Subject: Board socket for SFP ports, 2,000,000 a year

Hello,

We build network switches and host cards. We need the surface-mount, right-angle socket that sits on our board and takes the edge of the small paddle card in an SFP module or cable. One socket serves one port at up to 5 Gb/s. We expect to use 2,000,000 a year and aim to pay no more than $0.60 each, packed for placement.

It must follow INF-8074i and SFF-8071:
- Card 9.2 mm wide and 1.0 ±0.1 mm thick. Slot 9.40 ±0.05 mm wide, at most 1.35 mm high, floor 2.75 ±0.15 mm above the board.
- Twenty contacts in two rows at 0.8 mm pitch, offset by 0.4 mm. They touch the card 0.70 ±0.25 mm in front of the line through the two locating holes; the slot ends at least 2.2 mm behind that line.
- Holes 1.55 mm, 9.60 mm apart. Solder pads 0.5 x 2.0 mm, in rows 4.1 mm either side of the hole line.

A separate metal cage guides, stops and latches the module. It leaves the socket a space 11.2 mm wide, 9.2 mm front to rear including the solder ends, and 5.4 mm high. Our boards are 1.0 mm thick or more, and nothing may stand out below them.

Each contact should press on a 1.0 mm card with at least 0.3 N wherever the card lies in the slot, and must still touch the thinnest card. It carries 0.5 A with less than 30 °C rise. Plugging may take 40 N and unplugging 12.5 N. Modules are swapped live, up to 100 times.

Our machines lift parts with a 4 mm vacuum nozzle. The solder ends must lie in one plane within 0.10 mm. Reflow peaks at 260 °C, service runs from -40 to +85 °C, and plastics must be V-0.

Regards,
Hardware purchasing

---

All sizes are in mm. Heights are above the board, y is measured from a line 0.1 in front of the pegs, and the card enters from -y.

**What the card and the board leave open**

The standards fix the slot, the contact line, the holes and the pads. The cage takes the latching and stopping loads. That leaves three problems: twenty springs that hold their force over a card from 0.9 to 1.1 thick, a body with very thin ribs that survives reflow, and a price that allows only simple pieces.

**Keeping both rows on a thin card**

1. **The slot is 1.15 high, not the permitted 1.35.** The thickest card keeps 0.05 of play. The thinnest can move 0.25, so each spring must cover that range plus some initial travel. At 1.35 the range grows by 0.20, and the lower spring's full travel goes from 0.36 to 0.56. Its stress, about 860 MPa at 0.36, would pass 1,300 MPa, which no phosphor bronze strip bears.

2. **The free gap between the rows is 0.40.** The lower crests stand 0.36 above the slot floor and the upper crests 0.39 below the ceiling. A centred 1.0 card bends them 0.285 and 0.315. I estimate both springs at about 2 N/mm, still to be measured, which gives about 0.57 and 0.63 N.

3. **The crests lie 0.6 in front of the peg line, towards the rear limit of 0.45.** The lower spring starts at the front, so this gives it a long reach, about 3.0. At the nominal 0.70 the reach would be 2.9 and the stress up to (3.0/2.9)² = 1.07 times higher. That would take the 900 MPa it sees with friction to about 960, past the strip's 950. At 0.5, peg play of 0.075 could bring the crests to 0.425, past the rear limit.

**Twenty springs without a bend**

4. **Each contact is a flat blank 0.2 thick, standing on edge.** The alternative is a strip formed by bending. That needs a temper soft enough to bend, and the lower spring's 860 MPa needs one of the hardest. A blank also gets its crest height from the die, with no springback to correct. At 0.8 pitch it leaves ribs of about 0.5.

5. **There are two blanks, ten of each.** The lower one has its foot at the front and its beam slopes up and back, so the card slides up a 15° ramp. The upper one has its foot at the rear and reaches forward about 4.0 under the roof. Its tip turns up above the slot ceiling, so the card edge meets a 25° slope and not the end of the beam.

6. **The beams taper.** The lower goes from 0.32 at the root through 0.27 at the knee to 0.2, and the upper from 0.45 to 0.2. No beam is narrower than the strip is thick, so that blanking does not twist it.

7. **Each row has its own bronze.** The lower spring needs C5240 XSH, with a yield of at least 950 MPa. The upper, at about 650 MPa, can use the lower-tin C5210 XSH with 800 MPa, which serves the price. Nickel and gold follow blanking, because the card runs on the cut edge.

**Holding the contacts off the solder joints**

8. **An anchor arm 2.0 long is pressed into a blind pocket.** The arm is 0.40 high and the pocket 0.38. Two barbs bite 0.04 and 0.08 into its roof; the trailing one is higher, so each cuts fresh plastic. An entering card pushes the upper contacts out towards the rear with up to 0.8 N x 0.89 = 0.7 N (25° slope, friction 0.3). I estimate that the barbs hold 5 N. Moulding the body around the contacts would also hold them, but the mould would have to seal around twenty free springs and load them every cycle. The price rules that out.

9. **The arm is an open branch on a 5 Gb/s line, so it stays short.** Its quarter-wave frequency in plastic is about 300/(4 x 2.0 x 2) = 19 GHz, far above the 2.5 GHz fundamental.

**A body of half-millimetre ribs**

10. **The housing is PPS-GF40.** It melts near 280 °C, above the reflow peak; PBT and nylon 66 do not. Liquid crystal polymer fills thin ribs more easily, but its weld lines are weak, and here the melt rejoins behind many core blades.

11. **Every channel opens straight to the front or rear.** Two slides can then form them. The blades have 0.25° of draft. With 0.5° over the 5.9 long upper channel, the ribs would shrink from 0.50 to 0.45 at the rear.

12. **The roof is 0.65 thick over the upper springs, with a local pocket for each tip.** At full travel a tip, 1.0 beyond the crest, rises about 0.39 x (1 + 1.5 x 1.0/4.0) = 0.54, to 4.64, and the channel ceiling is at 4.55. Raising the whole ceiling to 4.75 would leave a roof of 0.45 throughout. Instead, blades from the front form only the last 0.7, through ten slits in the roof.

13. **A tie bar crosses the slits.** Without it, the teeth between the slits would stand 2.1 free at about 0.5 thick. The bar is 0.8 long, lies flush with the slot ceiling and feeds the teeth with melt. Only 0.7 of each tooth stands free in front of it.

**Sitting on the board**

14. **One peg is round, 1.40, and the other a diamond, 1.40 x 0.90.** The round one sets the position and the diamond the angle, while forgiving about 0.4 of error in hole spacing. Two round pegs would forgive only 0.15. They reach 0.8 below the board's face.

15. **The rails stand 0.1 clear of the board,** so the feet seat first.

**Making**

- Housing: injection moulded, with a front slide for the slot, lower row and roof slits and a rear slide for the rest of the upper row. Long faces have 0.5° of draft.
- Contacts: one progressive die each, then nickel and gold. A stub 0.6 high joins the blank to its carrier.
- Bought in: resin, bronze strip and plating materials. There are no bought components.

**Assembly**

1. Place the housing.
2. Press in ten lower contacts from the front by their stubs, until the uprights seat.
3. Press in ten upper contacts from the rear.
4. Check crest heights, pitch and foot plane by camera, test for shorts and pack.

**Check against the brief**

- Space: met at the drawn sizes, 10.95 wide with draft, 8.95 over the feet and 5.2 high. This leaves 0.10 at the front feet, 0.15 at the rear and 0.125 at the sides. Peg play takes 0.075 of that, and at the sides tilt brings it to about 0.11. The front feet end 0.15 sooner than the rear ones, because at equal length they would overrun the space by 0.05. A body 0.1 wider would leave only 0.075 at the sides. The round peg, out to 5.5, stands 0.03 past the body's side, but its hole keeps it inside the space; the fit in the cage is to be tested. Moulding error has only about 0.015 a side left, so the tolerances must be added up before release.
- Slot: met where it guides the card, at 9.37 wide and 1.15 high, with the floor at 2.75 and the end 2.4 behind the pegs. Draft opens it to 1.20 high and 9.42 wide at the lead-in. This leaves moulding error 0.03 there and 0.02 at the narrow end; to be measured. From 9.40, draft would open it to the limit of 9.45.
- Pitch and offset: met, at 0.8 and 0.4.
- Contact line: met, 0.6 from the pegs. Peg play of 0.075 can bring it to 0.525 from the hole line, against 0.45.
- Below the board: met, 0.8 in a 1.0 board.
- Pads: to be tested. Feet stand 0.15 inside the pads' long edges, and peg play with tilt can use most of that.
- 0.3 N on a 1.0 card: not yet shown. The worst case is a lower contact with the card at the ceiling, 0.21 x 2 = 0.4 N as drawn. A crest 0.05 low leaves 0.16 x 2 = 0.32 N, on an estimated stiffness and before any relaxation at 85 °C. Stiffness, crest tolerance and relaxation must be worked out, and the force measured.
- Thinnest card: still touched, with 0.11 of travel.
- Plugging: about 11 N in and 14 N x 0.3 = 4 N out with a 1.1 card; to be tested.
- 0.5 A: about 17 mΩ a contact, so 0.25 x 0.017 = 4 mW. A rise of a few degrees is expected; to be tested.
- 5 Gb/s, 100 matings, service temperature and foot plane: to be tested.
- Live swapping: met on the socket's side. All crests lie in one line, so the stepped pads of the module's card set the order of contact.
- Reflow and V-0: suited by material; to be confirmed on moulded parts.
- Nozzle: met. The unslit flat roof is about 5.3 long, for a nozzle of 4.
- $0.60: not costed. Two flat blanks, straight slides, press-in assembly and the cheaper upper strip serve it. The packing for placement isn't designed yet; it, the pieces and the assembly must be priced at 2,000,000 a year.

**Weak spots still open**

- The lower spring has little margin: about 860 MPa at full travel, and near 900 with friction on the ramp, against 950. A crest 0.05 high would pass that, at 860 x 0.41/0.36 = 980 even without friction. With friction the yield is reached at 0.36 x 950/900 = 0.38, a crest only 0.02 high. Either crest height must be held to that, or the lower spring redrawn for less stress. Lasting set is then to be measured over the 100 matings.
- On a 0.9 card at the ceiling it gives only 0.22 N. A crest 0.05 low would leave about 0.12 N, so crest height is checked on every socket.
- The upper tips keep only about 0.1 of room at full travel.
- Ribs and teeth of 0.5 are thin for PPS. Filling, the weld lines in the roof and the sharp inside corners need proving in the first mouldings.

design.py (build123d, millimetres) builds the pieces and their assembly, and ends with product, the parts list, where each made piece names the folder of its shop programs. Its other words: bodies: what moves as one, the first standing still; joins: how the copies of a body hold; order: each copy with the way it comes from, and how far; show: about six seconds of the product at work; stands: false if it is held, hung or bolted down; mounted: what a wall, door or bench holds; part_of: the larger machine; limbs: a latch, tab or flap that bends as part of its piece; yearly: how many are made in a year; spec: the ratings, loads, sizes and flows of such a product.

FILE: design.py
"""SFP host receptacle: 20 positions, right angle, surface mount."""
from math import cos, degrees, radians, tan

from build123d import *


# Housing: z = 0 is the host board's face, y = 0 a line 0.1 before the pegs; the card enters from -y
WIDTH, HEIGHT = 10.9, 5.2  # the width is at half height
FRONT, FACE, REAR = -4.0, -3.7, 3.7  # corner blocks and roof lips, mouth, rear face
DRAFT, BLADE_DRAFT = 0.5, 0.25  # the polished core blades take less, so that the ribs stay full
SLOPE, BLADE_SLOPE = tan(radians(DRAFT)), tan(radians(BLADE_DRAFT))
RAIL_Z = 0.1  # the rails stand clear, so that the feet seat on their pads
STEP_Y, STEP_Z = 0.2, 0.25  # the rails step up at the pegs
BLOCK_Z, BLOCK_CHAMFER = 2.1, 0.1
BEVEL_Y, LIP_Z, LIP_H, TOOTH_Z = -3.3, 4.6, 0.15, 4.8
HEEL_Z, HEEL_SETBACK = 1.3, 0.15  # sloping foot of the rear face
BELLY_Z, RECESS_Y, RECESS_Z = 0.3, 0.0, 0.9  # underside between the rails

# Card slot to SFF-8071: 9.40 +-0.05 wide, 1.35 high at most, floor 2.75 +-0.15 up, for a card of 9.2 x 1.0 +-0.1
SLOT_W, SLOT_H, FLOOR_Z, LEAD_IN = 9.37, 1.15, 2.75, 0.5  # a low slot keeps a thin card on both rows
SLOT_Z = FLOOR_Z + SLOT_H / 2
GUIDE_Y, SLOT_END = -0.3, 2.5  # the straight part that guides the card's nose; drafted before it
CARD_T = 1.0

# Pegs to SFF-8071, for board holes of 1.55
PEG_SPACING, PEG_D, PEG_L, PEG_CHAMFER = 9.6, 1.4, 0.9, 0.25
PEG_Y = 0.1  # far enough back that play in the holes keeps the crests within their limit
DIAMOND_W = 0.9  # left peg
BOARD_Z = PEG_L - RAIL_Z  # the board's face above the peg tips

# Rows to SFF-8071: end contacts 3.4 and 3.8 from the centre line, crests 0.70 +-0.25 before the pegs
COUNT, PITCH, ROW_OFFSET = 10, 0.8, 0.4
CONTACT_Y = -0.5  # 0.6 before the pegs: well back, for a long lower spring
ROW_SPAN = (COUNT - 1) * PITCH
LOWER_X = [-ROW_SPAN / 2 + ROW_OFFSET / 2 + i * PITCH for i in range(COUNT)]
UPPER_X = [x - ROW_OFFSET for x in LOWER_X]

# Contact channels
CHANNEL_W, SLIT_W, SLIT_END = 0.25, 0.3, -1.6
RIB_R, RIB_SHOULDER_R = 0.2, 0.5  # the ribs' noses, across and over into the lead-in
BLOCK_GAP = 0.25  # from an end contact's middle to its corner block
BAY_X, BAY_W = ROW_OFFSET / 2, ROW_SPAN + 2 * BLOCK_GAP
RECESS_W = BAY_W + ROW_OFFSET
RELIEF_Z, RELIEF_END, SHELF_CHAMFER = 1.95, 0.55, 0.3  # room under the lower beam
WINDOW_Z, CHANNEL_Z = 3.3, 4.55  # way in for the upper beam; it leaves half the roof's depth
TIP_ROOM_END, TIP_ROOM_Z = -0.9, 4.75  # room for the upper beam's rising tip
TIE_FRONT, TIE_REAR = -3.0, -2.2  # a bar low in the roof slits ties the thin teeth and feeds them
POCKET_W, POCKET_L, POCKET_CHAMFER = 0.22, 2.15, 0.1  # the width is at the blind end

# Contacts of spring-temper strip, each drawn with its foot toward +y
# The feet suit the SFF-8071 board pads of 0.5 x 2.0, 4.1 from the peg line
STRIP_T, CORNER_R, ROOT_R, TIP_R = 0.2, 0.1, 0.25, 0.09
SEAT, BACK, STUB_END, TOE = 3.2, 3.7, 4.0, 4.55  # the upright's two edges, carrier stub, end of the foot
LOWER_TOE = 4.4  # the front feet end sooner, to stay inside the cage's space
FOOT_H, FOOT_R, STUB_H = 0.25, 0.12, 0.6
ANCHOR_L, ANCHOR_H, ANCHOR_PRESS = 2.0, 0.4, 0.02  # a light press in its pocket
ANCHOR_DROP = 0.15  # below the stub, so that the spring's root lies low
POCKET_H = ANCHOR_H - ANCHOR_PRESS
# The trailing barb is the higher, so that each cuts fresh plastic
BARBS = [(1.25, 0.04), (0.55, 0.08)]  # back from the seat, bite
BARB_LAND, BARB_RAMP = 0.15, 0.3
FREE_GAP, CREST_R = 0.4, 0.6
BEAM_MIN = STRIP_T  # no beam is blanked narrower than the strip is thick

# Phosphor bronze as ordered: a blank with no bends takes the hardest tempers
LOWER_STRIP = "C5240 (CuSn10) XSH, yield 950 MPa at least"  # 860 MPa at full travel
UPPER_STRIP = "C5210 (CuSn8) XSH, yield 800 MPa at least"  # 650 MPa at full travel

# Lower spring, tapered for even stress: 0.55 N on a centred card, 0.2 N on the thinnest at the slot's ceiling
LOWER_STUB_Z, LEG_Y, KNEE_Y, KNEE_Z, KNEE_R = 1.05, 3.8, 3.35, 2.6, 0.7
LOWER_RISE = 0.36  # the crest over the slot's floor, which ends its travel
LOWER_RAMP, RAMP_L, WAIST_R, LOWER_TIP_ANGLE, LOWER_TIP_L = 15, 1.5, 2.0, 25, 0.8
LOWER_ROOT, KNEE_DEPTH, KNEE_INNER_R = 0.32, 0.27, 0.6
LOWER_CREST_Z = FLOOR_Z + LOWER_RISE

# Upper spring, longer and deeper: 0.65 N on a centred card, 0.3 N on the thinnest on the slot's floor
UPPER_STUB_Z, UPPER_ROOT, ELBOW_Z, ELBOW_R = 1.45, 0.45, 4.45, 1.0
UPPER_RAMP, SHOULDER_L, UPPER_TIP_L = 25, 1.0, 1.1
UPPER_CREST_Z = LOWER_CREST_Z + FREE_GAP
UPPER_RISE = SLOT_H - FREE_GAP - LOWER_RISE


def polar(point, length, angle):
    return point + Vector(length, 0).rotate(Axis.Z, angle)


def lower_beam():
    """The lower spring as (outer corner, depth, outer radius, inner radius): root, knee, waist, crest, tip."""
    centre = Vector(-CONTACT_Y, LOWER_CREST_Z - CREST_R)
    reach = CREST_R / cos(radians(LOWER_RAMP + LOWER_TIP_ANGLE) / 2)
    crest = polar(centre, reach, 90 + (LOWER_TIP_ANGLE - LOWER_RAMP) / 2)
    return [(Vector(LEG_Y, LOWER_STUB_Z + STUB_H), LOWER_ROOT, ROOT_R, CORNER_R),
            (Vector(KNEE_Y, KNEE_Z), KNEE_DEPTH, KNEE_R, KNEE_INNER_R),
            (polar(crest, RAMP_L, -LOWER_RAMP), BEAM_MIN, WAIST_R, WAIST_R),
            (crest, BEAM_MIN, CREST_R, CREST_R - BEAM_MIN),
            (polar(crest, LOWER_TIP_L, 180 + LOWER_TIP_ANGLE), BEAM_MIN, TIP_R, TIP_R)]


def upper_beam():
    """The upper spring in the same form: root, elbow, shoulder, downward crest, raised tip."""
    hollow_r = CREST_R - BEAM_MIN
    crest = Vector(CONTACT_Y, UPPER_CREST_Z + CREST_R - hollow_r / cos(radians(UPPER_RAMP)))
    return [(Vector(BACK, UPPER_STUB_Z + STUB_H), UPPER_ROOT, ROOT_R, CORNER_R),
            (Vector(BACK, ELBOW_Z), UPPER_ROOT, ELBOW_R, ELBOW_R - UPPER_ROOT),
            (polar(crest, SHOULDER_L, UPPER_RAMP), BEAM_MIN, CREST_R, hollow_r),
            (crest, BEAM_MIN, hollow_r, CREST_R),
            (polar(crest, UPPER_TIP_L, 180 - UPPER_RAMP), BEAM_MIN, TIP_R, TIP_R)]


def contact_edges(stub_z, beam, toe):
    """A contact's outline in three runs of (y, z, radius): foot side, throat, back of the spring."""
    points, depths, outer_radii, inner_radii = zip(*beam)
    ways = [(b - a).normalized() for a, b in zip(points, points[1:])]
    inner = [point + (a + b).rotate(Axis.Z, 90) * depth / (1 + a.dot(b))
             for point, depth, a, b in zip(points, depths, ways[:1] + ways, ways + ways[-1:])]
    anchor_z = stub_z - ANCHOR_DROP
    nose, top = SEAT - ANCHOR_L, anchor_z + ANCHOR_H
    leg = inner[1] - inner[0]
    inner[0] += leg * (top - inner[0].Y) / leg.Y  # the leg's inner edge runs on down to the anchor
    barbs = []
    for at, bite in BARBS:
        y, z = SEAT - at, anchor_z + POCKET_H + bite
        barbs += [(y - BARB_LAND - BARB_RAMP, top, 0), (y - BARB_LAND, z, 0), (y, z, 0), (y + z - top, top, 0)]
    foot = [(STUB_END, stub_z, 0), (BACK, stub_z, CORNER_R), (BACK, FOOT_H, FOOT_R), (toe, FOOT_H, FOOT_R),
            (toe, 0, FOOT_R), (SEAT, 0, BACK - SEAT), (SEAT, anchor_z, CORNER_R), (nose, anchor_z, FOOT_R)]
    throat = [(nose, top, FOOT_R), *barbs, *[(p.X, p.Y, r) for p, r in zip(inner, inner_radii)]]
    back = [*[(p.X, p.Y, r) for p, r in zip(points, outer_radii)][::-1], (STUB_END, stub_z + STUB_H, 0)]
    return foot, throat, back


LOWER_EDGES = contact_edges(LOWER_STUB_Z, lower_beam(), LOWER_TOE)
UPPER_EDGES = contact_edges(UPPER_STUB_Z, upper_beam(), TOE)


def blank(edges):
    """A contact, blanked flat from strip and stood on edge."""
    corners = [corner for run in edges for corner in run]
    with BuildPart() as contact:
        with BuildSketch(Plane.YZ):
            with BuildLine():
                FilletPolyline([c[:2] for c in corners], radius=[c[2] for c in corners], close=True)
            make_face()
        extrude(amount=STRIP_T / 2, both=True)
    return contact.part


def make_lower_contact():
    return blank(LOWER_EDGES)


def make_upper_contact():
    return blank(UPPER_EDGES)


def half_width(width, blind_y, y):
    """Half the width at y of a drafted room that is width wide at its blind end."""
    return width / 2 + abs(y - blind_y) * BLADE_SLOPE


def contact_room(section, plan):
    """What a core blade leaves: a side section of (y, z), cut to a plan of (half width, y)."""
    with BuildPart() as room:
        with BuildSketch(Plane.YZ):
            Polygon(*section, align=None)
        extrude(amount=PITCH / 2, both=True)
        with BuildSketch():
            Polygon(*plan, *[(-x, y) for x, y in plan[::-1]], align=None)
        extrude(amount=HEIGHT, dir=(0, 0, 1), mode=Mode.INTERSECT)
    return room.part


def channel(section, blind_y, mouth_y, width=CHANNEL_W):
    """Room for one contact, drafted toward its mouth."""
    return contact_room(section, [(half_width(width, blind_y, y), y) for y in (blind_y, mouth_y)])


def pocket(side, stub_z, channel_end):
    """Blind pocket for an anchor arm, at the front (side -1) or rear (1).

    Floor and roof grip and are parallel, the sides are drafted, and a lead-in runs out to the channel's walls.
    """
    seat, throat, end = side * SEAT, side * (SEAT - POCKET_CHAMFER), side * (SEAT - POCKET_L)
    floor = stub_z - ANCHOR_DROP
    roof = floor + POCKET_H
    section = [(seat, floor - POCKET_CHAMFER), (seat, roof + POCKET_CHAMFER), (throat, roof),
               (end, roof), (end, floor), (throat, floor)]
    plan = [(POCKET_W / 2, end), (half_width(POCKET_W, end, throat), throat),
            (half_width(CHANNEL_W, channel_end, seat), seat)]
    return contact_room(section, plan)


def card_slot():
    """Room for the paddle card, with a lead-in all round."""
    with BuildPart() as room:
        with BuildSketch(Plane.XZ.offset(-SLOT_END)), Locations((0, SLOT_Z)):
            Rectangle(SLOT_W, SLOT_H)
        extrude(amount=SLOT_END - GUIDE_Y)
        extrude(room.faces().sort_by(Axis.Y)[0], amount=GUIDE_Y - FACE - LEAD_IN, taper=-DRAFT)
        extrude(room.faces().sort_by(Axis.Y)[0], amount=LEAD_IN, taper=-45)
    return room.part


def nose_edges(housing):
    """The edges of the nine ribs' noses and lead-in slopes."""
    return (housing.edges().filter_by_position(Axis.X, LOWER_X[0], LOWER_X[-1])
            .filter_by_position(Axis.Y, FRONT, FACE + LEAD_IN - RIB_R / 2)
            .filter_by_position(Axis.Z, LOWER_STUB_Z, FLOOR_Z))


def make_housing():
    brow_z = SLOT_Z + SLOT_H / 2 + (GUIDE_Y - FACE - LEAD_IN) * SLOPE + LEAD_IN
    with BuildPart() as housing:
        # Body: corner blocks, stepped rails, overhanging lip and bevelled roof
        with BuildSketch(Plane.YZ):
            Polygon((FRONT, RAIL_Z), (STEP_Y, RAIL_Z), (STEP_Y, STEP_Z), (REAR - HEEL_SETBACK, STEP_Z), (REAR, HEEL_Z),
                    (REAR - (HEIGHT - HEEL_Z) * SLOPE, HEIGHT), (BEVEL_Y, HEIGHT), (FRONT, LIP_Z + LIP_H),
                    (FRONT, LIP_Z), (FACE, brow_z), (FACE, BLOCK_Z), (FRONT + BLOCK_CHAMFER, BLOCK_Z),
                    (FRONT, BLOCK_Z - BLOCK_CHAMFER), align=None)
        extrude(amount=WIDTH / 2, both=True)
        draft(housing.faces().filter_by(Axis.X), Plane.XY.offset(HEIGHT / 2), DRAFT)

        # Bay between the blocks; underside raised between the rails
        with BuildSketch(Plane.YZ.offset(BAY_X)):
            Polygon((FRONT, 0), (REAR, 0), (REAR, BELLY_Z), (FACE, BELLY_Z), (FACE, BLOCK_Z), (FRONT, BLOCK_Z), align=None)
        extrude(amount=BAY_W / 2, both=True, mode=Mode.SUBTRACT)
        with Locations((0, RECESS_Y)):
            Box(RECESS_W, REAR - RECESS_Y, RECESS_Z, align=(Align.CENTER, Align.MIN, Align.MIN), mode=Mode.SUBTRACT)

        # Blunt noses of the roof teeth
        with BuildSketch(Plane.YZ.offset(-BAY_X)):
            Polygon((FRONT, brow_z), (FACE, brow_z), (FACE, TOOTH_Z), (BEVEL_Y, HEIGHT), (FRONT, HEIGHT), align=None)
        extrude(amount=ROW_SPAN / 2, both=True, mode=Mode.SUBTRACT)

        add(card_slot(), mode=Mode.SUBTRACT)

        # Lower row: groove, spring relief, anchor pocket, and round rib noses
        shelf_y = SHELF_CHAMFER - SEAT
        shelf_z = RELIEF_Z - (RELIEF_END - shelf_y) * SLOPE
        relief = channel([(FACE, 0), (-SEAT, 0), (-SEAT, shelf_z - SHELF_CHAMFER), (shelf_y, shelf_z),
                          (RELIEF_END, RELIEF_Z), (RELIEF_END, SLOT_Z), (FACE, SLOT_Z)], RELIEF_END, FACE)
        anchor = pocket(-1, LOWER_STUB_Z, RELIEF_END)
        with Locations([(x, 0) for x in LOWER_X]):
            add([relief, anchor], mode=Mode.SUBTRACT)
        fillet(nose_edges(housing).filter_by(Axis.X), RIB_SHOULDER_R)
        fillet(nose_edges(housing).filter_by(Axis.X, reverse=True), RIB_R)

        # Upper row: roof slit over the tie bar; tip room, rear groove, spring channel and anchor pocket
        slit = channel([(FRONT, SLOT_Z), (TIE_FRONT, SLOT_Z), (TIE_FRONT, CHANNEL_Z), (TIP_ROOM_END, CHANNEL_Z),
                        (TIP_ROOM_END, TIP_ROOM_Z), (SLIT_END, TIP_ROOM_Z), (SLIT_END, HEIGHT), (FRONT, HEIGHT)],
                       TIP_ROOM_END, FRONT, SLIT_W)
        window = channel([(REAR, 0), (REAR, CHANNEL_Z + (REAR - TIP_ROOM_END) * BLADE_SLOPE), (TIP_ROOM_END, CHANNEL_Z),
                          (TIE_REAR, CHANNEL_Z), (TIE_REAR, WINDOW_Z), (SEAT, WINDOW_Z), (SEAT, 0)], TIE_REAR, REAR)
        anchor = pocket(1, UPPER_STUB_Z, TIE_REAR)
        with Locations([(x, 0) for x in UPPER_X]):
            add([slit, window, anchor], mode=Mode.SUBTRACT)

        # Round and diamond pegs with tapered tips
        with BuildSketch(Plane.XY.offset(-BOARD_Z)):
            with Locations((PEG_SPACING / 2, PEG_Y)):
                Circle(PEG_D / 2)
            with Locations((-PEG_SPACING / 2, PEG_Y)):
                Polygon((DIAMOND_W / 2, 0), (0, PEG_D / 2), (-DIAMOND_W / 2, 0), (0, -PEG_D / 2), align=None)
        extrude(amount=BOARD_Z + STEP_Z)
        chamfer(housing.edges().group_by(Axis.Z)[0], PEG_CHAMFER)
    return housing.part


if __name__ == "__main__":
    housing, lower, upper = make_housing(), make_lower_contact(), make_upper_contact()
    assembly = Compound(children=[
        Location((0, 0, BOARD_Z)) * housing,  # Housing-1
        *[Location((x, 0, BOARD_Z), (0, 0, 180)) * lower for x in LOWER_X],  # Lower contact
        *[Location((x, 0, BOARD_Z)) * upper for x in UPPER_X],  # Upper contact
    ])

LOWERS = [f"Lower contact-{i + 1}" for i in range(COUNT)]
UPPERS = [f"Upper contact-{i + 1}" for i in range(COUNT)]


def springs(copies, xs, side, stub_z, rise):
    """The beams of one row, which the card bends about their roots: down at the front (side -1), up at the rear."""
    root_y, root_z = (SEAT + BACK) / 2, stub_z + STUB_H + CORNER_R
    most = degrees(rise / (root_y - side * CONTACT_Y))  # the card lies on this row's wall
    return [{"name": copy.lower().replace("contact-", "beam "), "of": copy,
             "box": [[-STRIP_T, -TOE, root_z], [STRIP_T, TOE, HEIGHT]], "at": [x, side * root_y, BOARD_Z + root_z],
             "axis": [-1, 0, 0], "range": [0, round(most, 1)]} for copy, x in zip(copies, xs)]


BEAMS = [*springs(LOWERS, LOWER_X, -1, LOWER_STUB_Z, LOWER_RISE),
         *springs(UPPERS, UPPER_X, 1, UPPER_STUB_Z, UPPER_RISE)]
MATED_SHARE = 1 - (SLOT_H - CARD_T) / 2 / LOWER_RISE  # of the range, with the card centred
MATED = {beam["name"]: round(MATED_SHARE * beam["range"][1], 1) for beam in BEAMS}
FREE = dict.fromkeys(MATED, 0)

product = {
    "name": "SFP host receptacle, 20 positions, surface mount",
    "yearly": 2000000,
    "pieces": {
        "Housing": {"folder": "housing", "material": "PPS-GF40", "finish": "#2b2b2e plastic"},
        "Lower contact": {"folder": "lower_contact", "material": "phosphor bronze", "finish": "gold"},
        "Upper contact": {"folder": "upper_contact", "material": "phosphor bronze", "finish": "gold"},
    },
    "bodies": {"receptacle": ["Housing-1", *LOWERS, *UPPERS]},
    # The anchor arms are a light press in their pockets, and their barbs bite into the plastic
    "joins": [[contact, "Housing-1", "press"] for contact in LOWERS + UPPERS],
    "order": [{"put": ["Housing-1"]},
              {"put": LOWERS, "from": [0, -1, 0], "travel": 5},
              {"put": UPPERS, "from": [0, 1, 0], "travel": 6}],
    "limbs": BEAMS,
    "show": [{"move": pose, "seconds": 1.5} for pose in (MATED, FREE, MATED, FREE)],
    "spec": {"size": [WIDTH, LOWER_TOE + TOE, BOARD_Z + HEIGHT], "grams": 0.6, "volts": 3.3,
             "mates": [["Housing-1", "SFF-8071 paddle card 9.2 x 1.0"], ["Housing-1", "SFF-8071 board footprint"]],
             "amps": {contact: 0.5 for contact in LOWERS + UPPERS}},
    "stands": False,
    "mounted": LOWERS + UPPERS,  # the board holds the soldered feet; the pegs only locate
    "part_of": "host board of a network switch",
}
